Clinics, small hospitals and teaching laboratories need to sterilise glassware, culture media and dressings where they are used. They need a vertical, top-loading pressure steam autoclave that one person can load, close and empty without help. It stands indoors at 5 to 40 °C, is splashed and wiped daily, and is sometimes wheeled out from the wall for cleaning. Water and steam leave through 10 mm hoses at the rear. Anything that touches steam must survive monthly descaling.

We expect to sell 2,000 a year. The maker is a mid-sized hospital equipment firm. It has sheet metal, machining, welding, finishing and assembly shops, and regular suppliers of castings, forgings, pressings, extrusions, plastics, rubber, springs, electronics and steam fittings.

| Need | Target or limit |
|---|---|
| Chamber volume above the level where the load stands | at least 45 L |
| Largest dressing drum | 260 mm diameter, 300 mm high |
| Sterilising temperature, saturated steam | 121 to 126 °C |
| Cold to 121 °C, no load | 60 min |
| Supply, fixed wiring | 220 V, 20 A |
| Plan size, lid shut | 660 x 750 mm |
| Height of loading edge | at most 1,050 mm |
| Empty mass | at most 110 kg |
| Hand force to seal the lid | at most 100 N per hand |
| Hand force to move the unsealed lid off the mouth | at most 20 N |
| Lid cannot be released | above 0.2 bar, with or without power |
| Stability, lid open, chamber empty | stands on a 10° slope (IEC 61010-1) |
| Works cost | at most €900 |

**Design reasoning**

**What 126 °C asks of the lid**

Saturated steam at 126 °C stands at about 1.4 bar gauge. I set a pressure limiter at 1.8 bar, the safety valves at 2.2 bar and the design pressure at 2.3 bar.

The chamber's bore settles most other sizes. A 300 mm bore would cut the lid load, but 45 L would then need 637 mm above the shelf. With the shelf at 451 mm, over water, heater and castors, the loading edge would be at 1,088 mm, which is too high. A 370 mm bore gives 470 mm above the shelf, or 50 L, with the edge at 923 mm.

The seal's heel starts at 196 mm radius, so the lid load is 0.23 x π x 196² = 28 kN.

**One closing action for 28 kN**

| Closure | For | Against |
|---|---|---|
| Eight swing bolts | only 3.5 kN each | eight nuts to tighten evenly every cycle |
| Lid hinged upward | simple pivot | 21 kg at 264 mm, lifted at 480 mm, needs 113 N without a counterbalance |
| Central screw in a swinging beam | one wheel seals, lifts and carries the lid | a heavy beam; an overhanging load when open |

I take the third. The beam runs diagonally from a pivot post at the rear right to a slotted latch post at the front left, each 264 mm from the vessel's axis. The posts stand on lugs welded under the vessel's flange, so the cabinet carries none of the 28 kN.

The beam's nose bears in the slot about 251 mm from the middle. Each end takes about 14 kN, and the bending moment is 14.4 kN x 0.251 m = 3.6 kN m. I estimate a peak of 320 MPa, still to be tested. A 355 MPa structural steel would have almost no margin, so the beam is forged 42CrMo4, tempered to 750 MPa yield, with a 12 mm web between its chords.

The screw is Tr28 x 5 in a 42 mm bronze nut. Its 21.5 mm neck carries 28,000 / 363 = 77 MPa, and the thread flanks about 17 MPa. The lead angle of 3.6° is below the friction angle, so the thread holds itself.

The screw raises the lid 20 mm before it swings. At 90° the 448 mm cover would still overlap the bore by 36 mm. At 105° it clears it by 10 mm, and a polyurethane buffer stops it there.

**A seal that follows the lid**

Under pressure, lid, beam and posts give way by an estimated 1.1 mm. The silicone seal is therefore squeezed 1.8 mm at its heel and 1.6 mm at its lip. Steam reaches over the lip and presses it onto the flange.

**No release under pressure**

An electric lock alone depends on a pressure switch and wiring. The main interlock is therefore driven by steam: pressure shortens a bellows under the lid and lifts a bolt into one of twelve holes in a disc on the screw. The wheel can then turn 30° at most, which is 0.4 mm of lift.

A sprung solenoid lock also holds the beam's nose. Its circuit opens above 0.1 bar, and a hand release serves during a power cut. Under pressure, with that release drawn and the latch pin lifted, only friction would keep the beam in its slot. Two lugs, welded inside the lid's rim, therefore reach 12 mm into the chamber's mouth. They have 2 mm of play, in which the nose moves less than 5 mm and stays under the slot's roof, and they stop the lid sliding until the wheel has raised it 11 mm. The full lift of 20 mm carries them 8 mm clear. An open lid that has been wound down further than that must be raised again before it swings back, or the lugs strike the flange and can mark its sealing face. Nothing in the model prevents this yet; a catch that keeps the open lid raised must be added. Without any friction, a push of 500 N on the cover's far edge puts 500 x 488 / 242 = 1.0 kN on one lug: 1,000 x 17.5 / 427 = 41 MPa in its 8 mm thickness, and about 60 MPa in its weld.

**Water and heat inside the vessel**

A separate boiler would add a second pressure vessel, so an immersion heater lies under the shelf. It draws 3,500 / 220 = 15.9 A. Filled to the upper electrode, the chamber holds about 12 L: 12 x 4.19 x 116 = 5.8 MJ from 5 °C, or 28 minutes before metal and losses.

A two-pole contactor and an overheat cut-out are in series with the heater's solid-state relay, so a relay that fails closed can still be cut off. The lid switch and lock contact also hold the contactor.

Away from its ports, the shell's 2 mm wall carries 0.23 x 185 / 2 = 21 MPa; the peaks at the ports have still to be calculated.

**A cabinet round a vessel that grows**

The 470 mm of vessel above its legs grows about 0.75 mm when hot. The deck therefore leaves 3.5 mm round the flange, the posts and the safety valves' pipes. Silicone skirts, pressed down 1.2 mm, keep spills out while they grip.

A welded frame would need fixtures and finishing. Four extruded uprights take screwed panels instead. The cost aim decides their material: painted steel for panels and door, and stainless for the vessel, deck and base.

**Materials and processes at 2,000 a year**

| Pieces | Material | Process and what it asks |
|---|---|---|
| Shell, basket wall | stainless steel 304 | laser cut or punched, rolled, seam welded |
| Bottom head, lid dome | stainless steel 304 | spun; generous radii |
| Flange, lid rim | stainless steel 304 | turned; sealing face and groove finished after welding |
| Lid lugs | stainless steel 304 | milled from flat bar; blunt ends |
| Deck, base | stainless steel 304 | cut and bent; corner reliefs |
| Outriggers | stainless steel 304 | cut and bent; rounded feet |
| Panels, door | steel DC01 | cut, bent, powder coated; earth studs masked |
| Uprights | aluminium 6063-T6 | extruded; even walls, screw ports |
| Corner caps | zinc | die cast; draft |
| Beam | 42CrMo4 | forged, milled, hardened, fits ground; 5° draft |
| Pivot post; latch post | 42CrMo4; C45 | turned and milled |
| Screw; nut | C45; phosphor bronze | turned; thread reliefs on the screw |
| Handwheel | bakelite on a steel insert | compression moulded; draft |
| Lid cover; fascia | PP; ABS V0 | injection moulded; even walls |
| Seals | silicone | compression moulded; blunt lip ends |

**Bought parts**

Castors, door latches, heater, probes, gauge, air trap, ball valves, safety valves, tube fittings, solenoid and switchgear are catalogue items. At this volume none justifies its own design.

**Order of assembly**

1. Weld the vessel; finish the sealing face and lug seats in one set-up. Fit insulation, heater, probes and pipework.
2. Weld bearers and castor pads to the base, fit the outriggers and castors, and screw the vessel down.
3. Add switchgear, uprights, deck, the skirts of flange and pipes, safety valves and fascia.
4. Build pivot post, beam, lid, screw and wheel as a unit. Screw it and the latch post on from beneath the lugs; each post brings its own skirt.
5. Fit the lock and wiring, then door, panels and knobs.

**Check against the brief**

| Target | Verdict |
|---|---|
| 45 L | met: 50 L above the shelf; the basket itself holds about 29 L |
| Drum 260 x 300 mm | met: 297 mm between the handles, 349 mm above the basket floor |
| 121 to 126 °C | to be tested; the limiter's 1.8 bar leaves room above the 1.4 bar needed |
| 60 min | to be tested; water alone takes 28 min from 5 °C |
| 220 V, 20 A | met: about 16 A |
| 660 x 750 mm | met: 654 x 677 mm over outriggers, knobs, console and hose tails |
| Edge at 1,050 mm | met: 923 mm |
| 110 kg | met: 99 kg |
| 100 N to seal | to be tested; 5 kN assumed on the seal, with a friction of 0.1, gives about 16 N m, or 67 N per hand |
| 20 N to move the lid | to be tested; about 8 N running and 11 N at the start |
| No release above 0.2 bar | to be tested; pressure doesn't block the hand release of the nose lock, but the lugs hold the lid until the wheel has raised it 11 mm, and the steam bolt allows 0.4 mm; the bellows pushes that bolt with only about 12 N at 0.2 bar, less its own stiffness, which must be specified so that the bolt still enters the disc |
| 10° slope | to be tested; the estimate is only just over 10° on the castors alone, and about 20° with the outriggers' feet down |
| €900 | not costed; served by painted panels, sheet work without large dies and catalogue fittings; prices and shop hours must be added up before release |
| Monthly descaling | not shown; the descaler must be tried on the 301, 304, 316L, silicone, PTFE and copper that steam touches |
| Splashes; 5 to 40 °C | not shown; needs a spray test and a heat run at 40 °C |
| 10 mm hoses at the rear | partly met: exhaust, drain and air trap have 10 mm tails, but the safety valves blow off openly above the deck; they need full-bore pipes to the rear |

Stability is the weakest point: nobody may lean on or pull the cabinet by the open lid. On the castors alone, I estimate that 970 x 114 / 431 = 257 N down on the cover's far edge would tip it. Two fixed outriggers therefore widen the stance on the right, where the lid swings out. Their feet stand 350 mm from the middle and 5 mm clear of the floor; once they touch, it takes about 970 x 234 / 326 = 696 N. That should hold a person who leans on the edge, but not everyone who sits on it, and is still to be tested. Anyone over 71 kg could tip it; the plan size leaves only 6 mm for longer outriggers, so ballast low on the left must be worked out. At 696 N the rear outrigger carries about 1.1 kN, which puts 140 MPa on its 8 mm bar and 130 MPa on the 15 mm bearer above it; a 10 mm bearer would reach 300 MPa and bend. The outriggers stand out 65 mm beyond the right panel, where a foot can catch on them, and a threshold can too when the cabinet is wheeled out; they need feet that fold away. The latch post also stands beside the mouth, where the user must reach past it. The large deck skirt slackens when hot, and then only lies on the deck as a dam, so water can run down inside it; it needs a band that holds it to the flange. The castor brake's pedal force has still to be measured.

design.py (build123d, millimetres) builds the pieces and their assembly, and ends with product, the parts list, where each made piece names the folder of its shop programs. Its other words: bodies: what moves as one, the first standing still; joins: how the copies of a body hold; joints: a tree, each at 0 in the pose drawn; stops: copies that meet at the end of a range; followers: pushed along until they touch; rolls: how it runs on the floor; springs: their two ends; cables: drawn only; order: each copy with the way it comes from, and how far; show: about six seconds of the product at work; along: threaded on before the wire is fixed; in_place: wound, tied or threaded where it sits; yearly: how many are made in a year; spec: the ratings, loads, sizes and flows of such a product; turn: leaves its place by turning; harnesses: wires and cables with their ends, holds and runs, cut to length. Part 1 of 5:

FILE: design.py
"""Vertical steam steriliser, 50 L, 220 V 3.5 kW, with a swing-beam lid."""

from math import asin, cos, degrees, radians, sin, sqrt, tan

from build123d import *


UP, DOWN = (Align.CENTER, Align.CENTER, Align.MIN), (Align.CENTER, Align.CENTER, Align.MAX)
CUT = Mode.SUBTRACT
SIDES, POINT = (-1, 1), tan(radians(31))  # POINT: the slope of a twist drill's tip
G14, G14_PITCH, G14_CORE = 13.157, 1.337, 11.8  # ISO 228 G1/4
G12, G12_PITCH, G12_CORE = 20.955, 1.814, 19  # ISO 228 G1/2

# Cabinet
WIDTH, DEPTH, BASE_Z, DECK_Z = 570, 630, 70, 905
BASE_T, BASE_RAIL, DECK_T, DECK_RAIL, PANEL_T = 2, 30, 1.2, 21, 0.8
EDGE_BREAK = 0.2  # on the cut edges of base, deck, panels and door
FLOOR_Z = BASE_Z + BASE_T
UPRIGHT_L = DECK_Z - DECK_T - FLOOR_Z
UPRIGHT_FACE, UPRIGHT_R, UPRIGHT_WALL, PORT_AT, PORT_TAP = 33, 14, 2.5, 9, 18
FIN_DEPTH, FIN_T, FIN_END, FIN_LIP, FIN_SCREW = 4, 4, 55, 14, 44  # the fins behind the panels
RAIL_INSET, RELIEF = UPRIGHT_FACE + 0.5, 2
CAP_ARM, CAP_ARM_W, CAP_TOP, CAP_SKIRT, CAP_PROUD = 37, 12, 4, 22, 2.6
CAP_END_LEAN = 3.5  # the halves of the die shut on each other in line with the ends of the arms
PANEL_Z0, PANEL_Z1, SEAM_Z, SEAM_GAP = 101, 883, 678, 3
PANEL_H, PANEL_MID = PANEL_Z1 - PANEL_Z0, (PANEL_Z0 + PANEL_Z1) / 2
PANEL_INSET, FLANGE_INSET, PANEL_FLANGE = UPRIGHT_FACE + 1, FIN_END + 2, 12
PANEL_SCREW_Z = (115, 505, 868)
LOUVRE_L, LOUVRE_W, LOUVRE_H, LOUVRE_Z, LOUVRE_PITCH, LOUVRE_COUNT = 60, 10, 3, 800, (100, 20), (4, 3)
CASTOR_X, CASTOR_Y, CASTOR_D, CASTOR_TRAIL, CASTOR_STEM = 228, 266, 50, 20, 20
CASTOR_AXLE = CASTOR_D / 2 - BASE_Z
BEARER_W, BEARER_H, BEARER_L, PAD_D, PAD_T = 40, 15, 560, 64, 5
OUTRIGGER_W, OUTRIGGER_T, OUTRIGGER_X, OUTRIGGER_SCREWS, OUTRIGGER_GAP = 50, 8, (190, 350), (205, 270), 5  # they catch the cabinet if someone leans on the open lid
PORT_XY, PORT_D = (-155, -284), 44  # plugged service port in front of the latch post
DECK_GAP, SKIRT_W, SKIRT_H = 3.5, 8, 4  # all that rises through the deck has room to shift and grow, and a seal over the gap
SKIRT_GRIP, SKIRT_PRESS = 0.6, 1.2  # the lips stay on the deck when the hot vessel grows upward
PEDAL_PIVOT, PEDAL_PIN, PEDAL_SWING = (CASTOR_TRAIL + 2, -14), 4, 14

# Door
DOOR_W, DOOR_H, DOOR_THICK = WIDTH - 2 * PANEL_INSET, SEAM_Z - SEAM_GAP / 2 - PANEL_Z0, 3
DOOR_MID = PANEL_Z0 + DOOR_H / 2
HEM, DOOR_SILL, DOOR_LIP, DOOR_LIP_LEAN, DOOR_TILT = 10, 14, 29, 25, 20
VENT_D, VENT_PITCH, VENT_Z, VENT_GROUPS = 4, 10.5, 645, ((-175, 4), (-99, 5), (0, 5), (99, 5), (175, 4))
LATCH_X, LATCH_Z, LATCH_PEG = 208, 593, 45
LATCH_REACH = FIN_LIP - FIN_DEPTH + DOOR_THICK + 0.4
TONGUE_L, TONGUE_W, TONGUE_T, TONGUE_SQUARE = 36, 18, 3, 8
CASE_T, LEVER_Z, LEVER_T = 5, 5.4, 5.7
WAVE_D, WAVE_BORE, WAVE_H = 18, 12.2, 0.8  # a wave washer behind the case draws the lever onto it
DETENT_D, DIMPLE_D, DETENT_FLOOR, DETENT_OUT, DETENT_COIL, DETENT_WIRE = 4, 3, -3, 0.1, 3.8, 0.4  # a sprung ball in the case's peg clicks into a 90 degree dimple under the lever
DETENT_Z = LEVER_Z + DIMPLE_D / 2 - DETENT_D / sqrt(2)
DETENT_SPRING_L = DETENT_Z - sqrt((DETENT_D / 2) ** 2 - (DETENT_COIL / 2 - DETENT_WIRE) ** 2) - DETENT_FLOOR

# Fascia: x and y from its middle, z out of its back
FASCIA_H, FASCIA_T = PANEL_Z1 - SEAM_Z - SEAM_GAP / 2, 2.5
FASCIA_MID = PANEL_Z1 - FASCIA_H / 2
CONSOLE_AT, CONSOLE_TILT, CONSOLE_W, CONSOLE_H, CONSOLE_CHIN = (-62, 23, 17), 10, 262, 114, 40
CONSOLE = Pos(CONSOLE_AT) * Rot(-CONSOLE_TILT, 0, 0)
FOIL_W, FOIL_H, FOIL_R, FOIL_T = 219, 98, 10, 0.3
FOIL_SEAT = 2 * FOIL_T  # the key film lies on the clear foil
DISPLAY_AT, DISPLAY_W, DISPLAY_H = (-15, 1), 79, 45
LAMP_D, LAMPS = 3, [(-78, y) for y in (26, 18.5, 11, 3.5, -13, -20.5, -28)]
MENU_AT, ARROW_R, ARROW_SIZE, KEY_PLAY, KEY_PROUD, KEY_TRAVEL = (64, 5), 11, 4.4, 0.35, 0.6, 0.25
MODE_KEYS, START_KEY = [(49, 25), (77, 25)], (82, -26)
MENU_D, MODE_D, START_D = 10, 13, 18
ARROWS = [Pos(MENU_AT) * Rot(0, 0, a) * Pos(ARROW_R, 0) for a in (0, 90, 180, 270)]
KEYS = [Pos(START_KEY), *map(Pos, MODE_KEYS), Pos(MENU_AT), *ARROWS]
KEY_SIZES = [START_D, MODE_D, MODE_D, MENU_D, *[None] * 4]
SWITCH_H, SWITCH_STEM, KEY_GAP = 13, 3, 0.15  # the stems end just short of the film, so that no key is held down
BOARD_W, BOARD_H, BOARD_T, BOARD_DEPTH = 200, 84, 1.6, SWITCH_H + KEY_GAP + FOIL_T - KEY_PROUD
BOARD_HOLES = [(x, y) for x in (-94, 35, 94) for y in (-37.5, 37.5)]
LOOM_SOCKET_AT, LID_SOCKET_AT = (10, -33), (-76, 35)
BOARD_SEATS, BOARD_PILOT = [CONSOLE * Pos(*p, -BOARD_DEPTH) for p in BOARD_HOLES], (2.3, 8.6)
GAUGE_AT, GAUGE_D, BEZEL_D, GAUGE_RING_D, GAUGE_RING_H, GAUGE_BACK = (153, 49), 60, 68, 82, 4, 22
GRILLE_AT, GRILLE_W, GRILLE_H, GRILLE_PROUD = (163, -47), 114, 62, 2
SLOT_L, SLOT_W, SLOT_PITCH, SLOT_COUNT = 43, 3.2, (48, 6.3), (2, 7)
DATA_SLOT_AT, DATA_SLOT = (90, -47), (6.5, 13)
FASCIA_BOSSES = [(s * (WIDTH / 2 - FIN_END - 5), y) for s in SIDES for y in (-80, 80)]
FASCIA_PINCH, PEG_D, PEG_HOLE, PEG_Z = 0.3, 6, 6.5, 820  # two pegs carry the fascia in the uprights; its bosses end short, so that the washers pinch the fins
STIRRUP_W, STIRRUP_SPAN, STIRRUP_T, STIRRUP_STUDS = 32, 88, 2, 44
GAUGE_SQUARE, GAUGE_THREAD, GAUGE_WASHER_T = (14, 12), 13, 1.5  # EN 837 G1/4 B: it seals on its end
GAUGE_END = GAUGE_BACK + GAUGE_SQUARE[1] + GAUGE_THREAD
STIRRUP_H = GAUGE_BACK + STIRRUP_T - FASCIA_T - GAUGE_RING_H

# Vessel: z from the sealing face of the flange
VESSEL_Y, FLANGE_Z = -45, 923
BORE, SHELL_T, FLANGE_D, FLANGE_T = 370, 2, 440, 20
SHELL_R = BORE / 2 + SHELL_T
HUB_D, HUB_H, NECK_END, CHAMBER_DEPTH = 400, 20, 70, 550
SHELL_L, SHELL_Z = CHAMBER_DEPTH - NECK_END, FLANGE_Z - CHAMBER_DEPTH
HEAD_T, HEAD_DEPTH, HEAD_FLAT, HEAD_CROWN, HEAD_KNUCKLE = 2.5, 80, 55, 370, 37
HEAD_Z = SHELL_Z - HEAD_DEPTH
FLANGE_SECTION = [(BORE / 2, -NECK_END), (SHELL_R, -NECK_END), (SHELL_R, 6 - NECK_END), (HUB_D / 2, -FLANGE_T - HUB_H), (HUB_D / 2, -FLANGE_T), (FLANGE_D / 2, -FLANGE_T), (FLANGE_D / 2, -1), (FLANGE_D / 2 - 1, 0), (BORE / 2 + 1, 0), (BORE / 2, -1)]
LUG_ROOT, LUG_TIP, LUG_END, LUG_T, LUG_STEP = 160, 56, 30, 25, 4  # the step keeps the lugs 4.8 under the deck
POST_SEAT, LOCK_AT, LOCK_THREAD, LOCK_TAP, LOCK_HOLE = FLANGE_T + LUG_STEP, 12, 14, 10, 16
POST_SCREWS, POST_TAP = [(5, -15), (5, 15)], 24  # M12
LEG_W, LEG_T, LEG_SIDE, LEG_TOP, FOOT_L, FOOT_HOLE = 50, 2.5, 25, 455, 34, (21, 11)
LEG_R, LEG_Z = sqrt(SHELL_R**2 - (LEG_W / 2 - LEG_T) ** 2) + LEG_SIDE, FLOOR_Z + BEARER_H
LEG_H, LEG_ANGLES = LEG_TOP - LEG_Z, (45, 135, 225, 315)
BEARER_Y = (LEG_R + FOOT_HOLE[0]) * sin(radians(45))
SOCKET_D, SOCKET_L, SPIGOT_D, SPIGOT_L, SPIGOT_PLAY, SOCKET_THREAD = 22, 24, 16, 2.5, 0.3, 14
PORTS = {"vent": (225, 490), "trap": (135, 490), "gauge": (-20, 800), "probe": (65, 490), "high": (75, 425), "low": (60, 390), "cut-out": (105, 390), "pressure": (55, 560), "limit": (70, 560)}  # bearing and height
HEADER_PORT, HEADER_D, HEADER_L, HEADER_BORE, HEADER_SPIGOT = (90, 820), 30, 145, 12, 20
RISERS_AT, RISER_D, RISER_L, RISER_HEAD, RISER_SEAT, RISER_TAP = (75, 125), 30, 88, 25, 6, 14  # the safety valves stand on the deck behind the lid
RISER_OUTLINE = [((HEADER_SPIGOT - SPIGOT_PLAY) / 2, 0), ((HEADER_SPIGOT - SPIGOT_PLAY) / 2, RISER_L - RISER_HEAD - 5), (RISER_D / 2, RISER_L - RISER_HEAD), (RISER_D / 2, RISER_L - 0.5), (RISER_D / 2 - 0.5, RISER_L)]
SHELL_HOLES = [(port, SPIGOT_D) for port in PORTS.values()] + [(HEADER_PORT, HEADER_SPIGOT)]
PROBE_L, CAPSULE_L, TAB_PITCH = 22, 40, 12
GUARD_L, GUARD_H, GUARD_RAMP, GUARD_T, GUARD_BESIDE = 66, 9, 26, 3, 4  # a fin, so many degrees from the temperature probe, leads the basket past it
JACKET_T, JACKET_Z0, JACKET_Z1 = 20, LEG_TOP, 850
HEATER_PITCH, HEATER_GLAND, HEATER_POST, HEATER_TERMINAL, GASKET_T = 72, 16, 34, 42, 2
ELEMENT_D, ELEMENT_X, ELEMENT_Z, BULB_D, BULB_L, BULB_TIES = 12, 100, 45, 6, 80, (-25, 25)  # the cut-out's bulb lies on top of the element
SHELF_D, SHELF_T, SHELF_Z, SHELF_HOLE, SHELF_PITCH, REST = 350, 1.5, 451, 12, 30, (25, 20, 5)
BASKET_D, BASKET_H, BASKET_T, BASKET_FLOOR_T, WIRE_D = 335, 360, 0.8, 1, 5
BASKET_R = BASKET_D / 2 - WIRE_D
BASKET_SLOT, BASKET_ROWS, BASKET_COLUMNS = (50, 14), range(45, 300, 62), 30
HANDLE_W, HANDLE_H, HANDLE_LAP, HANDLE_R = 100, 75, 25, 15
HANDLE_PATH = [(0, s * HANDLE_W / 2, z) for s, z in ((-1, 0), (-1, HANDLE_H), (1, HANDLE_H), (1, 0))]
TUBE_D, TUBE_WALL, TUBE_BEND, TUBE_GRIP, FITTING_L, TRAP_L = 8, 1, 20, 12, 26, 64
EXHAUST_AT, DRAIN_AT, VALVE_DEPTH, VALVE_HALF = (-125, 688), (160, 147), 26, 30
BALL_D, VALVE_BORE, SEAT_D, SEAT_SPAN = 14, 6, 12.7, (4.5, 8.5)  # the ball is pinched between two PTFE seats
SEAT_SPRING_D, SEAT_SPRING_BORE, SEAT_SPRING_T, SEAT_SPRING_H = 12.5, 6.2, 0.5, 0.59  # a disc spring DIN 2093 B 12.5 behind each seat
VALVE_ENDS = [Rot(0, s * 90, 0) for s in SIDES]
OUTLET_X, OUTLET_Z, OUTLET_BACK, OUTLET_L = -190, {"drain": DRAIN_AT[1], "exhaust": 230, "trap": 310}, 22, 28
KNOB_D, KNOB_NOSE, KNOB_H, KNOB_CROWN, KNOB_SKIRT, KNOB_WALL = 42, 41, 21, 200, 11, 2
KNOB_Z, KNOB_SEAT, STEM_D, STEM_FLAT, STEM_TAP = VALVE_DEPTH + PANEL_T + 1, (7.5, 17), 7, 6, 8
STEM_END = KNOB_Z + KNOB_SEAT[1]
VALVE_HOLES = [(*p, 12.5) for p in (EXHAUST_AT, DRAIN_AT)]

# Closure: x along the beam toward the pivot, z from the sealing face
BEAM_ANGLE, POST_R, POST_D, LIFT, SWING = 45, 264, 52, 20, 105  # swung so far, the lid clears the bore and the cabinet still stands on a 10 degree slope
RIM_D, RIM_GAP, RIM_TOP, RIM_LAND, GROOVE, DOVETAIL = 436, 1.5, 14, 5, (196, 204, 10), 0.8  # section
RIM_RAMP = (5, 3.5)  # would ride over the lid switch if the lid were swung low, but the lugs meet the flange first
DOME_T, DOME_SLOPE, DOME_FLAT, DOME_R, DOME_BLEND = 4, 17, 50, 194, 20
RIM_SEAT = RIM_TOP + (GROOVE[0] - BORE / 2) * tan(radians(DOME_SLOPE))
RIM_SECTION = [(BORE / 2, RIM_LAND), (GROOVE[0], RIM_LAND), GROOVE[::2], (GROOVE[1] + DOVETAIL, GROOVE[2]), (GROOVE[1], RIM_GAP), (RIM_D / 2 - RIM_RAMP[0], RIM_GAP), (RIM_D / 2, RIM_GAP + RIM_RAMP[1]), (RIM_D / 2, RIM_TOP - 1), (RIM_D / 2 - 1, RIM_TOP), (GROOVE[0], RIM_TOP), (BORE / 2, RIM_SEAT)]
SEAL_SQUEEZE, SEAL_CREST, LIP_R, LIP_PRESS, LIP_T = 1.8, 7.5, 187, 1.6, 1.5  # both stay pressed when 2.3 bar lift the lid by 1.1
LID_LUG_W, LID_LUG_T, LID_LUG_REACH, LID_LUG_PLAY, LID_LUG_STEP = 40, 8, 12, 2, RIM_LAND + 2  # in the chamber's mouth they keep the lid from sliding off until it is raised
DOME_Z = RIM_TOP + (GROOVE[0] - DOME_FLAT) * tan(radians(DOME_SLOPE))
BOSS_D, BOSS_SPIGOT, BOSS_Z, BOSS_H, BOSS_SCREW_R, BOSS_TAP = 120, 116, 42, 26, 51, 10  # it is set through the dome, welded from both sides and then tapped
BOSS_SHOULDER = RIM_TOP + (GROOVE[0] - BOSS_SPIGOT / 2) * tan(radians(DOME_SLOPE)) + DOME_T / cos(radians(DOME_SLOPE)) - BOSS_Z
BOSS_OUTLINE = [((BOSS_SPIGOT - SPIGOT_PLAY) / 2 - 1, 0), ((BOSS_SPIGOT - SPIGOT_PLAY) / 2, 1), ((BOSS_SPIGOT - SPIGOT_PLAY) / 2, BOSS_SHOULDER), (BOSS_D / 2, BOSS_SHOULDER), (BOSS_D / 2, BOSS_H - 1), (BOSS_D / 2 - 1, BOSS_H)]
KEEPER_T, GUIDE_AT, GUIDE_D, GUIDE_L = 5, 72, 10, 50
BOSS_SCREWS = [(BOSS_SCREW_R * cos(radians(a)), BOSS_SCREW_R * sin(radians(a))) for a in (60, 180, 300)]
COLLAR_AF, COLLAR_D, COLLAR_T, THRUST_T, COLLAR_PLAY = 32, 37, 8, 3, 0.2
KEEPER_Z, RECESS_D, RECESS = BOSS_Z + BOSS_H, COLLAR_D + 0.5, THRUST_T + COLLAR_T + COLLAR_PLAY
DISC_D, DISC_T, DISC_HOLE, DISC_HOLES, DISC_RECESS = 88, 5, 12, 12, (90, 5.6)  # the screw's collar turns the lock disc
BOLT_R, BOLT_D, BOLT_BORE, BOLT_SHANK, BOLT_FOOT, BOLT_STROKE = 33, 10, 10.2, 14, 3, 5
BELLOWS_D, BELLOWS_BORE, BELLOWS_L, STRAP_W, STRAP_SPAN, STRAP_T = 37, 19, 36, 14, 50, 2
BOLT_TIP = BOLT_FOOT + BELLOWS_L + BOSS_H - DISC_RECESS[1] - 0.4
BOLT_OUTLINE = [(BELLOWS_D / 2, 0), (BELLOWS_D / 2, BOLT_FOOT), (BOLT_SHANK / 2, BOLT_FOOT), (BOLT_SHANK / 2, BOLT_FOOT + BELLOWS_L - BOLT_STROKE), (BOLT_D / 2, BOLT_FOOT + BELLOWS_L - BOLT_STROKE), (BOLT_D / 2, BOLT_TIP - 0.5), (BOLT_D / 2 - 0.5, BOLT_TIP)]
SCREW_Z = KEEPER_Z - COLLAR_T - COLLAR_PLAY
SCREW_D, SCREW_PITCH, SCREW_NECK, SCREW_THREAD, SQUARE, SQUARE_L = 28, 5, 21.5, (18, 79), 16, 24  # ISO 2904 Tr28 x 5
NUT_D, NUT_L, NUT_FLANGE_D, NUT_FLANGE_T, NUT_PRESS = 36, 42, 48, 6, 0.05
BEAM_UNDER, BEAM_TOP, BEAM_W, BEAM_BOSS, FORGE_STOCK, FORGE_DRAFT = KEEPER_Z + KEEPER_T + LIFT + NUT_FLANGE_T, 177, (47, 34), (64, 48), 2, 5  # BEAM_W: in the middle and at the ends
BEAM_HAUNCH, BEAM_KNEE, BEAM_SOFFIT, BEAM_SOFFIT_R = (205, 101), 222, 76, 400
BEAM_WEB, BEAM_CHORD, BEAM_POCKET = 12, 14, (88, 185)
NOSE_Z0, NOSE_Z1, NOSE_W, NOSE_ROOT, NOSE_HOLE = 39, 65, 32, 230, 10
NOSE_RAMP, LOCK_RAMP = (8, 7), (10, 6.5)  # the upper lifts the latch pin and the lower presses the lock rod down
EYE_D, EYE_Z0, EYE_Z1, JOURNAL_D, BUSH_D, BUSH_FLANGE_D, BUSH_FLANGE_T = 56, 35, 79, 25, 32, 38, 4  # ISO 4379 form F; the upper bush's flange takes the beam's uplift
STOP_R, STOP_D, STOP_L, STOP_SEAT, TRACK_W, TRACK_DEPTH, BUFFER_D, PIVOT_HEAD = 24, 8, 24, 14, 9, 8, 12, (64, 12)
PIVOT_H = EYE_Z0 - BUSH_FLANGE_T + POST_SEAT
JOURNAL_END = PIVOT_H + EYE_Z1 - EYE_Z0 + 2 * BUSH_FLANGE_T + 0.2
STUD_L, PIVOT_WASHER_T = 28, 6  # M16 x 1.5
JOURNAL_R = (JOURNAL_D - 0.15) / 2  # the play lets the beam flex, and hangs its nose 2 mm under the slot's roof until the screw lifts it
PIVOT_OUTLINE = [(POST_D / 2, 0), (POST_D / 2, PIVOT_H - PIVOT_HEAD[1] - 6), (PIVOT_HEAD[0] / 2, PIVOT_H - PIVOT_HEAD[1]), (PIVOT_HEAD[0] / 2, PIVOT_H), (JOURNAL_R, PIVOT_H), (JOURNAL_R, JOURNAL_END - 0.5), (JOURNAL_R - 0.5, JOURNAL_END), (6.9, JOURNAL_END), (6.9, JOURNAL_END + 2.3), (8, JOURNAL_END + 2.3), (8, JOURNAL_END + STUD_L - 1), (7, JOURNAL_END + STUD_L)]
TRACK = (176, 180 + SWING + 2 * degrees(asin((STOP_D + BUFFER_D) / 4 / STOP_R)))
BUFFER_AT = (STOP_R * cos(radians(TRACK[1])), STOP_R * sin(radians(TRACK[1])))
POST_TOP, SLOT_Z0, SLOT_Z1, SLOT_BACK, SLOT_R = 93, 32, NOSE_Z1 + 0.2, 2, 6
PIN_D, PIN_STEM, PIN_COLLAR, PIN_SEAT, PIN_DROP, PIN_LIFT = 8, 6, (12, 2.5), 70, 7, 10
GUIDE_THREAD, GUIDE_TAP, GUIDE_AF, GUIDE_HEAD, GUIDE_ROOF = 14, 13, 16, 4, 3  # M14 x 1
PIN_BORE, SPRING_BORE, SPRING_D, SPRING_WIRE = PIN_D + 0.2, 10.5, 9.5, 0.8
SLEEVE_D, SLEEVE_Z0, SLEEVE_T, SLEEVE_WINDOW = 59.5, -14, 2.5, 38
SLEEVE_TOP = POST_TOP + SLEEVE_T
GUIDE_Z0, GUIDE_Z1 = PIN_SEAT + PIN_COLLAR[1] + PIN_LIFT, SLEEVE_TOP + GUIDE_HEAD
GUIDE_NECK, SPRING_L = SLEEVE_TOP - GUIDE_Z0, GUIDE_Z1 - GUIDE_ROOF - PIN_SEAT - PIN_COLLAR[1]
GUIDE_OUTLINE = [(GUIDE_THREAD / 2 - 0.7, 0), (GUIDE_THREAD / 2, 0.7), (GUIDE_THREAD / 2, GUIDE_NECK - 2), (GUIDE_THREAD / 2 - 0.7, GUIDE_NECK - 2), (GUIDE_THREAD / 2 - 0.7, GUIDE_NECK)]
PULL_Z, PULL_D, PULL_STEM, PULL_H, PULL_HEAD, PULL_ROUND, PULL_TAP = GUIDE_Z1 + 0.5, 21, 13, 19, 5, 3.5, 11
PIN_Z = NOSE_Z1 - PIN_DROP
PIN_NOSE, PIN_SHOULDER = PIN_SEAT - PIN_Z, PULL_Z - PIN_Z
PIN_OUTLINE = [(PIN_D / 2 - 1, 0), (PIN_D / 2, 1), (PIN_D / 2, PIN_NOSE - 2.5 * POINT), (PIN_COLLAR[0] / 2, PIN_NOSE - 0.5 * POINT), (PIN_COLLAR[0] / 2, PIN_NOSE + PIN_COLLAR[1]), (PIN_STEM / 2, PIN_NOSE + PIN_COLLAR[1]), (PIN_STEM / 2, PIN_SHOULDER), (1.9, PIN_SHOULDER), (1.9, PIN_SHOULDER + 1.5), (2.5, PIN_SHOULDER + 1.5), (2.5, PIN_SHOULDER + 8.4), (1.9, PIN_SHOULDER + 9)]
LOCK_STROKE, LOCK_BITE, LOCK_BORE, LOCK_Z0, LOCK_NECK = 10, 4, PIN_D + 0.5, LOCK_TAP - POST_SEAT, LUG_T - LUG_STEP + LOCK_TAP
DOOR_SWITCH_AT = (212, 160)  # radius and bearing: the rim has left it by the time that the nose has left the lock rod
SOLENOID_L, DOOR_SWITCH_L, DOOR_SWITCH_RISE, ROD_STUD, ROD_L = 55, 32, 3, 8, NOSE_Z0 + LOCK_BITE - LOCK_Z0
ROD_OUTLINE = [(1.5, -ROD_STUD), (2, 0.5 - ROD_STUD), (2, -1.5), (1.5, -1.5), (1.5, 0), (PIN_D / 2, 0), (PIN_D / 2, ROD_L - 1), (PIN_D / 2 - 1, ROD_L)]
COVER_D, COVER_Z0, COVER_SHOULDER, COVER_T = 448, 8, 98, 3
TIER_FOOT, TIER_EDGE, TIER_TOP = (138, 122), (132, 135), 141
ARCH_TOP, ARCH_R, ARCH_W, ARCH_DRAFT = 185, 320, 56, 5
TAIL_W, TAIL_END, TAIL_TOP = 76, 303, 115
WINDOW_W, WINDOW_Z0, WINDOW_Z1, COVER_SCREW_AT, COVER_TAP = 48, 31, 87, 34, 11
WHEEL_Z, WHEEL_D, WHEEL_H, WHEEL_RIM, WHEEL_HUB, WHEEL_GUSSET, SPOKE, WHEEL_TURN = 189, 250, 55, (13, 24), (46, 58), 32, (24, 12), 120
WHEEL_PARTING = WHEEL_H - WHEEL_RIM[1] / 2
INSERT_D, INSERT_L, INSERT_BORE = 30, 27, 16.5
SCREW_SHOULDER = WHEEL_Z - SCREW_Z
SQUARE_END, SCREW_L = SCREW_SHOULDER + SQUARE_L, SCREW_SHOULDER + INSERT_L + 15
SCREW_OUTLINE = [(COLLAR_AF / 2 - 0.5, 0), (COLLAR_D / 2, 1.7), (COLLAR_D / 2, COLLAR_T), (SCREW_NECK / 2, COLLAR_T), (SCREW_NECK / 2, SCREW_THREAD[0]), (SCREW_D / 2, SCREW_THREAD[0]), (SCREW_D / 2, SCREW_THREAD[1] - 3), (SCREW_NECK / 2, SCREW_THREAD[1]), (SCREW_NECK / 2, SQUARE_END), (4.7, SQUARE_END), (4.7, SQUARE_END + 4), (6, SQUARE_END + 4), (6, SCREW_L - 1.3), (4.7, SCREW_L)]
NOSE = (-POST_R - 10, 2 - NOSE_ROOT)
BEAM_FACES = [  # machined: a point, the outward normal, and from where to where along the beam
    ((0, 0, BEAM_TOP), (0, 0, 1), -60, 60), ((0, 0, BEAM_UNDER), (0, 0, -1), -BEAM_SOFFIT - 10, BEAM_SOFFIT + 10),
    ((0, 0, EYE_Z1), (0, 0, 1), POST_R - 32, POST_R + 32), ((0, 0, EYE_Z0), (0, 0, -1), BEAM_KNEE, POST_R + 32),
    ((0, 0, NOSE_Z1), (0, 0, 1), *NOSE), ((0, 0, NOSE_Z0), (0, 0, -1), NOSE[0], 8 - BEAM_KNEE), ((0, NOSE_W / 2, 0), (0, 1, 0), *NOSE), ((0, -NOSE_W / 2, 0), (0, -1, 0), *NOSE),
    ((-POST_R, 0, 0), (-1, 0, 0), *NOSE), ((0, NOSE_W / 2 - NOSE_RAMP[0], NOSE_Z1), (0, NOSE_RAMP[1], NOSE_RAMP[0]), *NOSE), ((0, NOSE_W / 2 - LOCK_RAMP[0], NOSE_Z0), (0, LOCK_RAMP[1], -LOCK_RAMP[0]), *NOSE),
]
BEAM_BORES = [(0, BEAM_UNDER, BEAM_TOP, SCREW_NECK + 1), (0, BEAM_UNDER, SCREW_Z + SCREW_THREAD[1] + LIFT + 1, SCREW_D + 1), (GUIDE_AT, BEAM_UNDER, KEEPER_Z + GUIDE_L + LIFT + 2, GUIDE_D + 0.5), (LOCK_AT - POST_R, NOSE_Z0, NOSE_Z1, NOSE_HOLE)]
BEAM_FITS = [(0, BEAM_UNDER, BEAM_UNDER + NUT_L - NUT_FLANGE_T + 1, NUT_D), (POST_R, EYE_Z0, EYE_Z1, BUSH_D), (POST_R - STOP_R, EYE_Z0, EYE_Z0 + STOP_SEAT, STOP_D)]

# Switchgear behind the vessel: x from the plate's middle, y from the floor of the base
GEAR_X, GEAR_Y, GEAR_W, GEAR_H, GEAR_T, GEAR_FLANGE, GEAR_ROOF = 55, 241, 300, 380, 1.5, 25, 65
GEAR_FEET, GEAR_FOOT_HOLE, POLE, MODULE_H = (-110, 110), 16, 18, 85
RAIL_AT, RAIL_L, RAIL_SCREWS, MODULE_DEPTH = (79, 250), 120, 106, 71
BREAKER_AT, FUSE_AT, CONTACTOR_AT, RELAY_AT, SUPPLY_AT = (106, 250), (79, 250), (52, 250), (-30, 250), (-100, 270)
CUT_OUT_AT, CUT_OUT_SIZE, CUT_OUT_SCREWS, CUT_OUT_TABS, RESET_D = (51, 120), (44, 36, 45), 28, 20, 8
STANDOFFS_AT, STANDOFF_L = [(s * 135, 360) for s in SIDES], DEPTH / 2 - FIN_DEPTH - GEAR_Y  # they tie the plate's top to the rear panel
EARTH_AT, LOOM_HOLES, VESSEL_EARTH_Z, STUD_HEAD = [(130, 110), (-115, 70), (-60, 40)], [(-50, 155), (-35, 348)], 220, 2
SINK_W, SINK_L, SINK_H, SINK_BASE, SINK_FINS, SINK_SCREWS, RELAY_SCREWS, SUPPLY_SCREWS = 90, 100, 40, 8, 8, 75, 47.6, 55
SINK_HOLES = [p for s in SIDES for p in ((s * SINK_SCREWS / 2, 0), (0, s * RELAY_SCREWS / 2))]
RAIL_HOLES = [(RAIL_AT[0] + s * RAIL_SCREWS / 2, RAIL_AT[1]) for s in SIDES]
SINK_MOUNTS = [(RELAY_AT[0] + s * SINK_SCREWS / 2, RELAY_AT[1]) for s in SIDES]
SUPPLY_MOUNTS = [(SUPPLY_AT[0], SUPPLY_AT[1] + s * SUPPLY_SCREWS / 2) for s in SIDES]
CUT_OUT_MOUNTS = [(CUT_OUT_AT[0] + s * CUT_OUT_SCREWS / 2, CUT_OUT_AT[1]) for s in SIDES]
GEAR_HOLES = [(*p, d) for places, d in ((SINK_MOUNTS + RAIL_HOLES + CUT_OUT_MOUNTS + STANDOFFS_AT, 4.5), (SUPPLY_MOUNTS, 3.4), (EARTH_AT, 5), (LOOM_HOLES, 25)) for p in places]
GLAND_AT, GLAND_D, GLAND_L, GLAND_THREAD, CORD_D = (150, 275), 20, 28, 13, 10.5  # in the floor of the base, for H05VV-F 3G2.5
ROCKER_AT, ROCKER_HOLE = (20, 190), (28.5, 22)
ROCKER_THROW, ROCKER_PIN, ROCKER_STEM = 20, 2, (5.6, 11.5)
BLADE, BLADE_DEPTH, BLADE_TILT, CONTACT_D, CONTACT_ROOM = (15, 5.6, 0.6), 14, 15, 3, (10, 16.8)  # the blade see-saws under the rocker's plunger
PLUNGER_D, PLUNGER_L, PLUNGER_NOSE, PLUNGER_WIRE = 3.6, 6.5, 1, 0.5
PLUNGER_REACH = (BLADE_DEPTH * cos(radians(BLADE_TILT)) - BLADE[2] - PLUNGER_NOSE) / cos(radians(BLADE_TILT + ROCKER_THROW / 2)) + PLUNGER_NOSE
ROCKER_SPRING_L, ROCKER_LEAN = PLUNGER_REACH - PLUNGER_L, Rot(0, -ROCKER_THROW / 2, 0)
REAR_HOLES = [*((OUTLET_X, z, 12.5) for z in OUTLET_Z.values()), *((GEAR_X + x, FLOOR_Z + y, d) for (x, y), d in ((CUT_OUT_AT, 12.5), *((p, 4.5) for p in STANDOFFS_AT)))]
REAR_WINDOWS = [(*ROCKER_AT, *ROCKER_HOLE), (GEAR_X + BREAKER_AT[0] - POLE / 2, FLOOR_Z + BREAKER_AT[1], 3 * POLE + 4, 49)]  # breaker and fuse are reached from outside

VESSEL = Pos(0, VESSEL_Y, FLANGE_Z)
CLOSURE = VESSEL * Rot(0, 0, BEAM_ANGLE)
PIVOT, LATCH = CLOSURE * Pos(POST_R, 0), CLOSURE * Pos(-POST_R, 0)
PIN = LATCH * Pos(LOCK_AT, 0)
FLIP = Rot(180, 0, 0)
CORNERS = [Pos(x * WIDTH / 2, y * DEPTH / 2) * Rot(0, 0, a) for x, y, a in ((-1, -1, 0), (1, -1, 90), (1, 1, 180), (-1, 1, 270))]


def wall(bearing, depth, along=0, z=0):
    """A place on a side of the cabinet (0 front, 90 right, 180 rear, 270 left), so deep behind its face; z points out and y up."""
    return Rot(0, 0, bearing) * Pos(along, depth - (WIDTH if bearing % 180 else DEPTH) / 2, z) * Rot(90, 0, 0)


def radial(bearing, z, r=SHELL_R):
    """A place on the vessel; z points out and x down."""
    return Pos(0, VESSEL_Y, z) * Rot(0, 0, bearing) * Pos(r, 0) * Rot(0, 90, 0)


def gear(x, y):
    """A place on the back of the gear plate; z points to the rear and y up."""
    return Pos(GEAR_X + x, GEAR_Y, FLOOR_Z + y) * Rot(0, 0, 180) * Rot(90, 0, 0)


def at(place, *xyz):
    return tuple(round(v, 3) for v in (place * Pos(*xyz)).position)


def way(place, *xyz):
    return tuple(round(v, 5) for v in (place * Pos(*xyz)).position - place.position)


FASCIA = wall(0, FIN_DEPTH, 0, FASCIA_MID)
KEYPAD = FASCIA * CONSOLE
BOARD = KEYPAD * Pos(0, 0, -BOARD_DEPTH) * FLIP
GAUGE = FASCIA * Pos(*GAUGE_AT, FASCIA_T + GAUGE_RING_H)
STIRRUP = GAUGE * Pos(0, 0, -GAUGE_BACK - STIRRUP_T)
GAUGE_TAIL = GAUGE * Pos(0, 0, GAUGE_THREAD - GAUGE_END - GAUGE_WASHER_T) * FLIP
DOOR_LATCHES = [wall(0, FIN_DEPTH - DOOR_THICK, s * LATCH_X, LATCH_Z) for s in SIDES]
DETENTS = [place * Pos(0, -LATCH_PEG) for place in DOOR_LATCHES]
VALVES = [wall(270, FIN_DEPTH + VALVE_DEPTH, -y, z) for y, z in (EXHAUST_AT, DRAIN_AT)]
MOUTH = {name: radial(*port, SHELL_R + SOCKET_L) for name, port in PORTS.items()} | {"drain": Pos(0, VESSEL_Y, HEAD_Z - HEAD_T - SOCKET_L) * FLIP}
HEADER = radial(*HEADER_PORT)
RISERS = [Pos(at(HEADER, RISER_SEAT - HEADER_D / 2, 0, z)) for z in RISERS_AT]
DOOR_SWITCH = VESSEL * Rot(0, 0, DOOR_SWITCH_AT[1]) * Pos(DOOR_SWITCH_AT[0], 0, -FLANGE_T)
SOLENOID = PIN * Pos(0, 0, -FLANGE_T - LUG_T)
HEATER = Pos(0, VESSEL_Y, HEAD_Z)
BULB = HEATER * Pos(-ELEMENT_X, 0, ELEMENT_Z + (ELEMENT_D + BULB_D) / 2) * Rot(-90, 0, 0)
BOLT = CLOSURE * Pos(-BOLT_R, 0, BOSS_Z - BELLOWS_L - BOLT_FOOT)
GUARD = radial(PORTS["probe"][0] + GUARD_BESIDE, PORTS["probe"][1], BORE / 2 - 0.01) * Rot(-90, 0, 0)
LEGS = [Pos(0, VESSEL_Y, LEG_Z) * Rot(0, 0, a) * Pos(LEG_R, 0) * Rot(0, 0, -90) * Rot(90, 0, 0) for a in LEG_ANGLES]
FEET = [leg * Pos(s * FOOT_HOLE[1], LEG_T, -FOOT_HOLE[0]) * Rot(-90, 0, 0) for leg in LEGS for s in SIDES]
BEARERS = [Pos(0, VESSEL_Y, FLOOR_Z + BEARER_H / 2) * Rot(0, 0, a) * Pos(0, BEARER_Y) for a in (0, 180)]
BEARER_HOLES = [at(BEARERS[0].inverse() * foot, 0, 0, -LEG_T) for foot in FEET[:4]]
OUTRIGGER_HOLES = [(x, VESSEL_Y + s * BEARER_Y) for s in SIDES for x in OUTRIGGER_SCREWS]
OUTRIGGERS = [Pos(OUTRIGGER_X[0], VESSEL_Y + s * BEARER_Y, BASE_Z) * Rot(0, 0, 90) * FLIP for s in SIDES]
FIN_HOLES = [Pos(0, 0, z - FLOOR_Z) * hole for z in PANEL_SCREW_Z for hole in (Pos(FIN_SCREW, FIN_DEPTH) * Rot(90, 0, 0), Pos(FIN_DEPTH, FIN_SCREW) * Rot(0, -90, 0))]
PEG_HOLES = [Pos(0, 0, PEG_Z - PANEL_SCREW_Z[0]) * hole for hole in FIN_HOLES[:2]]
CASTORS = [Pos(x * CASTOR_X, y * CASTOR_Y, BASE_Z) * Rot(0, 0, -90) for y in SIDES for x in SIDES]
BASKET = Pos(0, VESSEL_Y, SHELF_Z + SHELF_T)
HANDLE_X = sqrt((BASKET_R - BASKET_T - WIRE_D / 2) ** 2 - (HANDLE_W / 2) ** 2)
SPINDLE = CLOSURE * Rot(0, 0, WHEEL_TURN)
RESTS = [Pos(0, VESSEL_Y, SHELF_Z) * Rot(0, 0, a) * Pos(sqrt((BORE / 2) ** 2 - (REST[1] / 2) ** 2), 0) for a in (30, 150, 270)]
LID_LUGS = [CLOSURE * Rot(0, 0, a) * Pos(sqrt((BORE / 2) ** 2 - (LID_LUG_W / 2) ** 2), 0) for a in (240, 300)]  # on the side toward which the lid swings
GLANDS = [HEATER * Pos(s * HEATER_PITCH / 2, 0) for s in SIDES]
SAFETY_VALVES = [riser * Pos(0, 0, RISER_L) * Rot(0, 0, 135) for riser in RISERS]  # they blow toward the rear, away from the user
THROUGH_DECK = [(Pos(*at(place, 0, 0, 0)[:2], DECK_Z), d) for place, d in ((VESSEL, FLANGE_D), (PIVOT, POST_D), (LATCH, POST_D), *((riser, RISER_D) for riser in RISERS))]
PANELS = {bearing: wall(bearing, FIN_DEPTH - PANEL_T, 0, PANEL_MID) for bearing in (270, 90, 180)}
PANEL_SCREWS = [panel * Pos(s * ((DEPTH if bearing % 180 else WIDTH) / 2 - FIN_SCREW), z - PANEL_MID) for bearing, panel in PANELS.items() for s in SIDES for z in PANEL_SCREW_Z]
KEY_PLACES = [KEYPAD * key for key in KEYS]
EARTHS = [*(gear(*p) * Pos(0, 0, -GEAR_T) for p in EARTH_AT), *(leg * Pos(0, VESSEL_EARTH_Z - LEG_Z, LEG_T) * FLIP for leg in LEGS)]
EARTH_SHEETS = [*[("Gear plate-1", GEAR_T)] * len(EARTH_AT), *[(f"Leg-{n}", LEG_T) for n in (1, 2, 3, 4)]]
BONDS = {name: wall(*place) * FLIP for name, *place in (  # weld studs
    ("Left panel", 270, FIN_DEPTH, 90, VESSEL_EARTH_Z), ("Right panel", 90, FIN_DEPTH, -20, VESSEL_EARTH_Z), ("Door", 0, FIN_DEPTH - DOOR_THICK + PANEL_T, -20, VESSEL_EARTH_Z), ("Rear panel", 180, FIN_DEPTH, -20, 135))}
TIES = [  # the mounts that lead the loom from the fascia to the gear plate, two for the heater's wires, one for the lid switch's and two for the neutrals; the cable lies along x
    FASCIA * Pos(60, -80) * FLIP,
    *[wall(90, FIN_DEPTH + FIN_T, 41.5 - DEPTH / 2, z) * FLIP * Rot(0, 0, 90) for z in (600, 230)],
    *[Pos(250, VESSEL_Y + s * BEARER_Y, LEG_Z) * Rot(0, 0, 90) for s in SIDES],
    *[gear(*p) * Pos(0, 0, -GEAR_T) * FLIP * Rot(0, 0, 90) for p in ((90, 110), (90, 270), (-88, 210), (-118, 210))],
    Pos(-250, -110, DECK_Z - DECK_T) * FLIP * Rot(0, 0, 90),
    *[gear(*p) * Rot(0, 0, 90) for p in ((20, 300), (-63, 300))],
]
GLAND = Pos(*GLAND_AT, FLOOR_Z)
ROCKER = wall(180, FIN_DEPTH - PANEL_T, -ROCKER_AT[0], ROCKER_AT[1])
PLUNGER, FULCRUM = ROCKER * ROCKER_LEAN * Pos(0, 0, -ROCKER_SPRING_L), ROCKER * Pos(0, 0, -BLADE_DEPTH)
OUTLETS = {name: wall(180, FIN_DEPTH, -OUTLET_X, z) for name, z in OUTLET_Z.items()}
VALVE_X, OUTLET_Y = at(VALVES[0], 0, 0, 0)[0], at(OUTLETS["drain"], 0, 0, TUBE_GRIP - OUTLET_BACK)[1]
SEATED = FITTING_L - TUBE_GRIP
TUBES = {  # corner points of the copper tubes
    "vent": [at(MOUTH["vent"], 0, 0, SEATED), at(MOUTH["vent"], 0, 0, 70), (VALVE_X, -215, EXHAUST_AT[1]), at(VALVES[0], VALVE_HALF - TUBE_GRIP, 0, 0)],
    "exhaust": [at(VALVES[0], TUBE_GRIP - VALVE_HALF, 0, 0), (VALVE_X, 20, EXHAUST_AT[1]), (VALVE_X, 20, OUTLET_Z["exhaust"] + 20), (OUTLET_X, 240, OUTLET_Z["exhaust"]), (OUTLET_X, OUTLET_Y, OUTLET_Z["exhaust"])],
    "sump": [at(MOUTH["drain"], 0, 0, SEATED), (0, VESSEL_Y, DRAIN_AT[1] + 15), (VALVE_X, 70, DRAIN_AT[1]), at(VALVES[1], VALVE_HALF - TUBE_GRIP, 0, 0)],
    "drain": [at(VALVES[1], TUBE_GRIP - VALVE_HALF, 0, 0), (VALVE_X, 225, DRAIN_AT[1]), (OUTLET_X, 270, DRAIN_AT[1]), (OUTLET_X, OUTLET_Y, DRAIN_AT[1])],
    "trap": [at(MOUTH["trap"], 0, 0, TRAP_L - TUBE_GRIP), at(MOUTH["trap"], 0, 0, 105), (OUTLET_X, 240, OUTLET_Z["trap"]), (OUTLET_X, OUTLET_Y, OUTLET_Z["trap"])],
    "gauge": [at(MOUTH["gauge"], 0, 0, SEATED), at(MOUTH["gauge"], 0, 0, 64), at(MOUTH["gauge"], 75, 0, 64), at(GAUGE_TAIL, 0, 106, 64), at(GAUGE_TAIL, 0, 0, 64), at(GAUGE_TAIL, 0, 0, SEATED + 12)],
}


# Shapes that several pieces share


def turned(*points):
    """A solid of revolution about z through (r, z) corners; a third number rounds that corner."""
    with BuildPart() as part:
        with BuildSketch(Plane.XZ) as section:
            Polygon(*[p[:2] for p in points], align=None)
            for r, z, radius in (p for p in points if len(p) == 3):
                fillet(section.vertices().sort_by_distance((r, z))[0], radius)
        revolve(axis=Axis.Z)
    return part.part


def hexagon(af, z0, z1):
    with BuildPart() as part:
        with BuildSketch(Plane.XY.offset(z0)):
            RegularPolygon(af / 2, 6, major_radius=False)
        extrude(amount=z1 - z0)
    return part.part


def rod(d, z0, z1):
    return Solid.make_cylinder(d / 2, z1 - z0, Plane.XY.offset(z0))


def drilled(d, depth):
    return turned((0, 0), (d / 2, 0), (d / 2, -depth), (0, -depth - d / 2 * POINT))


def ring(bore, d, z0, z1):
    return turned((bore / 2, z0), (d / 2, z0), (d / 2, z1), (bore / 2, z1))


def strip(length, t, *points):
    """Sheet bent at an inner radius t, along x; the (y, z) corners are those of its face on the outside of the first bend, which turns left."""
    with BuildPart() as part:
        with BuildSketch(Plane.YZ):
            with BuildLine():
                corners = [Vector(p) for p in points]
                lefts = [(b - a).cross(c - b).Z > 0 for a, b, c in zip(corners, corners[1:], corners[2:])]
                FilletPolyline(*points, radius=[2 * t if left else t for left in lefts])
                offset(amount=t, side=Side.LEFT)
            make_face()
        extrude(amount=length / 2, both=True)
    return part.part


def flange(length, height, t):
    """A square flange whose outer face is y = 0, with 3 t of the sheet that it rises from."""
    return strip(length, t, (-3 * t, 0), (0, 0), (0, height))


def channel(width, length, side, t):
    """A web along y with two flanges, which stop short of y = 0 to leave room for a foot."""
    with BuildPart() as part:
        with Locations((0, 2 * t)):
            Box(width - 4 * t, length - 2 * t, t, align=(Align.CENTER, Align.MIN, Align.MIN))
        add([Pos(s * width / 2, length / 2 + 2 * t) * Rot(0, 0, -90 * s) * flange(length - 4 * t, side, t) for s in SIDES])
    return part.part


def deburred(sheet, t, size):
    """The sheet's cut edges are brushed to a break of that size on both sides; at 0 it is as cut."""
    if not size:
        return sheet
    cut = sheet.faces().filter_by(lambda face: 2 * face.area < 1.2 * t * sum(edge.length for edge in face.edges()))  # the faces that are t wide
    skins = set((sheet.faces() - cut).edges())
    return chamfer([edge for edge in cut.edges() if edge in skins and edge.length > 4 * t], size)  # the brush misses the narrow ends of a louvre


def bent_wire(points, radius, d, bore=0):
    with BuildPart() as part:
        with BuildLine() as path:
            FilletPolyline(*points, radius=radius)
        with BuildSketch(Plane(points[0], z_dir=Vector(points[1]) - Vector(points[0]))):
            Circle(d / 2)
            if bore:
                Circle(bore / 2, mode=CUT)
        sweep(path=path.wire())
    return part.part


# Cabinet

RAILS = [(Rot(0, 0, a) * Pos(0, (WIDTH if a % 180 else DEPTH) / 2), (DEPTH if a % 180 else WIDTH) - 2 * RAIL_INSET) for a in (90, 270, 0, 180)]


def tray(t, height):
    """A floor that reaches over the ends of the four uprights, with a rail folded between each two."""
    with BuildPart() as part:
        with BuildSketch():
            RectangleRounded(WIDTH, DEPTH, UPRIGHT_R)
            for edge, span in RAILS:
                with Locations(edge):
                    Rectangle(span, 4 * t, mode=CUT)
                    with GridLocations(span + RELIEF, 0, 2, 1):
                        SlotOverall(6 * t + RELIEF, RELIEF, rotation=90, mode=CUT)
            with GridLocations(WIDTH - 2 * PORT_AT, DEPTH - 2 * PORT_AT, 2, 2):
                Circle(3.3, mode=CUT)
        extrude(amount=t)
        for edge, span in RAILS:
            add(edge * flange(span, height, t))
    return part.part

def make_base(edge_break=EDGE_BREAK):
    with BuildPart() as base:
        add(tray(BASE_T, BASE_RAIL))
        with BuildSketch():
            with GridLocations(2 * CASTOR_X, 2 * CASTOR_Y, 2, 2):
                Circle(5.25)
            with Locations(*[(GEAR_X + x, GEAR_Y - GEAR_FOOT_HOLE) for x in GEAR_FEET]):
                Circle(2.75)
            with Locations((0, VESSEL_Y)), GridLocations(80, 30, 3, 5):  # air comes in and drips go out
                SlotOverall(60, 6)
            with Locations(GLAND_AT):
                Circle(GLAND_D / 2 + 0.2)
            with Locations(*OUTRIGGER_HOLES):
                Circle(3.3)
        extrude(amount=BASE_T, mode=CUT)
    return deburred(base.part, BASE_T, edge_break)


def make_bearer():
    with BuildPart() as bearer:
        Box(BEARER_L, BEARER_W, BEARER_H)
        with Locations(*BEARER_HOLES, *[(s * x, 0, 0) for s in SIDES for x in OUTRIGGER_SCREWS]):  # alike at both ends, so that one bearer serves front and rear
            Hole(3)
    return bearer.part


def make_castor_pad():
    return ring(10.5, PAD_D, 0, PAD_T)


def make_outrigger():
    """Built upside down; it runs out along y from under the bearer, and its foot ends just clear of the floor."""
    x0, x1 = OUTRIGGER_X
    with BuildPart() as outrigger:
        add(strip(OUTRIGGER_W, OUTRIGGER_T, (0, 0), (x1 - x0, 0), (x1 - x0, BASE_Z - OUTRIGGER_GAP)))
        fillet(outrigger.edges().filter_by(Axis.Y).group_by(Axis.Z)[-1], 10)
        with Locations(*[(0, x - x0) for x in OUTRIGGER_SCREWS]):
            Hole(3.3)
    return outrigger.part


def upright_section(port):
    """The outer corner is at the origin; the section mirrors about the diagonal."""
    w, back, boss = UPRIGHT_WALL, FIN_DEPTH + FIN_T, PORT_AT + 5
    arm = [(UPRIGHT_FACE, 0), (UPRIGHT_FACE, FIN_DEPTH), (FIN_END, FIN_DEPTH), (FIN_END, FIN_LIP), (FIN_END - w, FIN_LIP), (FIN_END - w, back), (UPRIGHT_FACE - w, back), (UPRIGHT_FACE - w, w)]
    with BuildSketch() as section:
        Polygon((0, 0), *arm, (boss, w), (boss, boss), (w, boss), *[p[::-1] for p in arm[::-1]], align=None)
        fillet(section.vertices().sort_by_distance((0, 0))[0], UPRIGHT_R)
        fillet(section.vertices().sort_by_distance((boss, boss))[0], boss - PORT_AT)
        with Locations((PORT_AT, PORT_AT)):
            Circle(port / 2, mode=CUT)
        with Locations((UPRIGHT_R + 1.5, 0), (0, UPRIGHT_R + 1.5)):  # a line on each side of the rounded corner
            Circle(0.8, mode=CUT)
    return section.sketch


def make_upright():
    with BuildPart() as upright:
        extrude(upright_section(5), UPRIGHT_L)
        with Locations((PORT_AT, PORT_AT, 0), (PORT_AT, PORT_AT, UPRIGHT_L)):
            Cylinder(3, 2 * PORT_TAP, mode=CUT)
        for holes, d in ((FIN_HOLES, 4), (PEG_HOLES, PEG_HOLE)):
            add([hole * rod(d, -FIN_T, 0) for hole in holes], mode=CUT)
    return upright.part


def make_deck(edge_break=EDGE_BREAK):
    """Built upside down, as it lies on the brake."""
    with BuildPart() as deck:
        add(tray(DECK_T, DECK_RAIL))
        for (x, y, _), d in [(place.position, d + 2 * DECK_GAP) for place, d in THROUGH_DECK] + [((*PORT_XY, 0), PORT_D)]:
            with Locations((x, -y)):
                Hole(d / 2)
    return deburred(deck.part, DECK_T, edge_break)


def skirt(d):
    """It grips what rises through the deck and is pushed down until its lip presses on z = 0; both are drawn unsqueezed."""
    r, grip = d / 2, d / 2 - SKIRT_GRIP
    return turned((grip, 1), (r + 3, 1), (r + SKIRT_W - 1, -SKIRT_PRESS), (r + SKIRT_W, -SKIRT_PRESS), (r + SKIRT_W, 0.7), (r + 3, SKIRT_H - 1), (r + 2.5, SKIRT_H), (grip, SKIRT_H))


def make_deck_seal():
    return skirt(FLANGE_D)


def make_post_seal():
    return skirt(POST_D)


def make_riser_seal():
    return skirt(RISER_D)


def cap_hollow():
    with BuildPart() as hollow:
        with BuildSketch(Plane.XY.offset(-CAP_SKIRT)):
            with Locations((-0.5, -0.5)):
                RectangleRounded(150, 150, UPRIGHT_R + 0.5, align=(Align.MIN, Align.MIN))
        extrude(amount=CAP_SKIRT, taper=1)
    return hollow.part


def cap_reach():
    """The room within the leaning ends of the cap's arms."""
    with BuildPart() as reach:
        with BuildSketch(Plane.XY.offset(-CAP_SKIRT)):
            Rectangle(2 * CAP_ARM, 2 * CAP_ARM)
        extrude(amount=CAP_SKIRT + CAP_TOP, taper=CAP_END_LEAN)
    return reach.part


def make_corner_cap():
    p, a, w = -CAP_PROUD, CAP_ARM + CAP_PROUD, CAP_ARM_W
    with BuildPart() as cap:
        with BuildSketch(Plane.XY.offset(-CAP_SKIRT)) as plan:
            Polygon((p, p), (a, p), (a, w), (2 * w, w), (w, 2 * w), (w, a), (p, a), align=None)
            fillet(plan.vertices().sort_by_distance((p, p))[1:3], 2)
            fillet(plan.vertices().sort_by_distance((p, p))[0], UPRIGHT_R + CAP_PROUD)
        extrude(amount=CAP_SKIRT + CAP_TOP, taper=1)
        add(cap_reach(), mode=Mode.INTERSECT)
        fillet(cap.edges().group_by(Axis.Z)[1].sort_by_distance((p, p))[-4:], 1.5)
        fillet(cap.edges().group_by(Axis.Z)[-1], 1)
        add(cap_hollow(), mode=CUT)
        with Locations((PORT_AT, PORT_AT, CAP_TOP)):
            CounterSinkHole(3.3, 6.72, counter_sink_angle=90)  # ISO 10642 M6
    return cap.part


def louvre():
    with BuildPart() as hood:
        with BuildSketch(Plane.YZ):
            Polygon((-LOUVRE_W / 2, 0), (-LOUVRE_W / 2, -LOUVRE_H), (LOUVRE_W / 2, 0), align=None)
        extrude(amount=LOUVRE_L / 2, both=True)
        with BuildSketch(Plane.XZ):
            Polygon((-LOUVRE_L / 2, 0), (0, -LOUVRE_L / 2), (LOUVRE_L / 2, 0), align=None)
        extrude(amount=LOUVRE_W, both=True, mode=Mode.INTERSECT)
    return hood.part
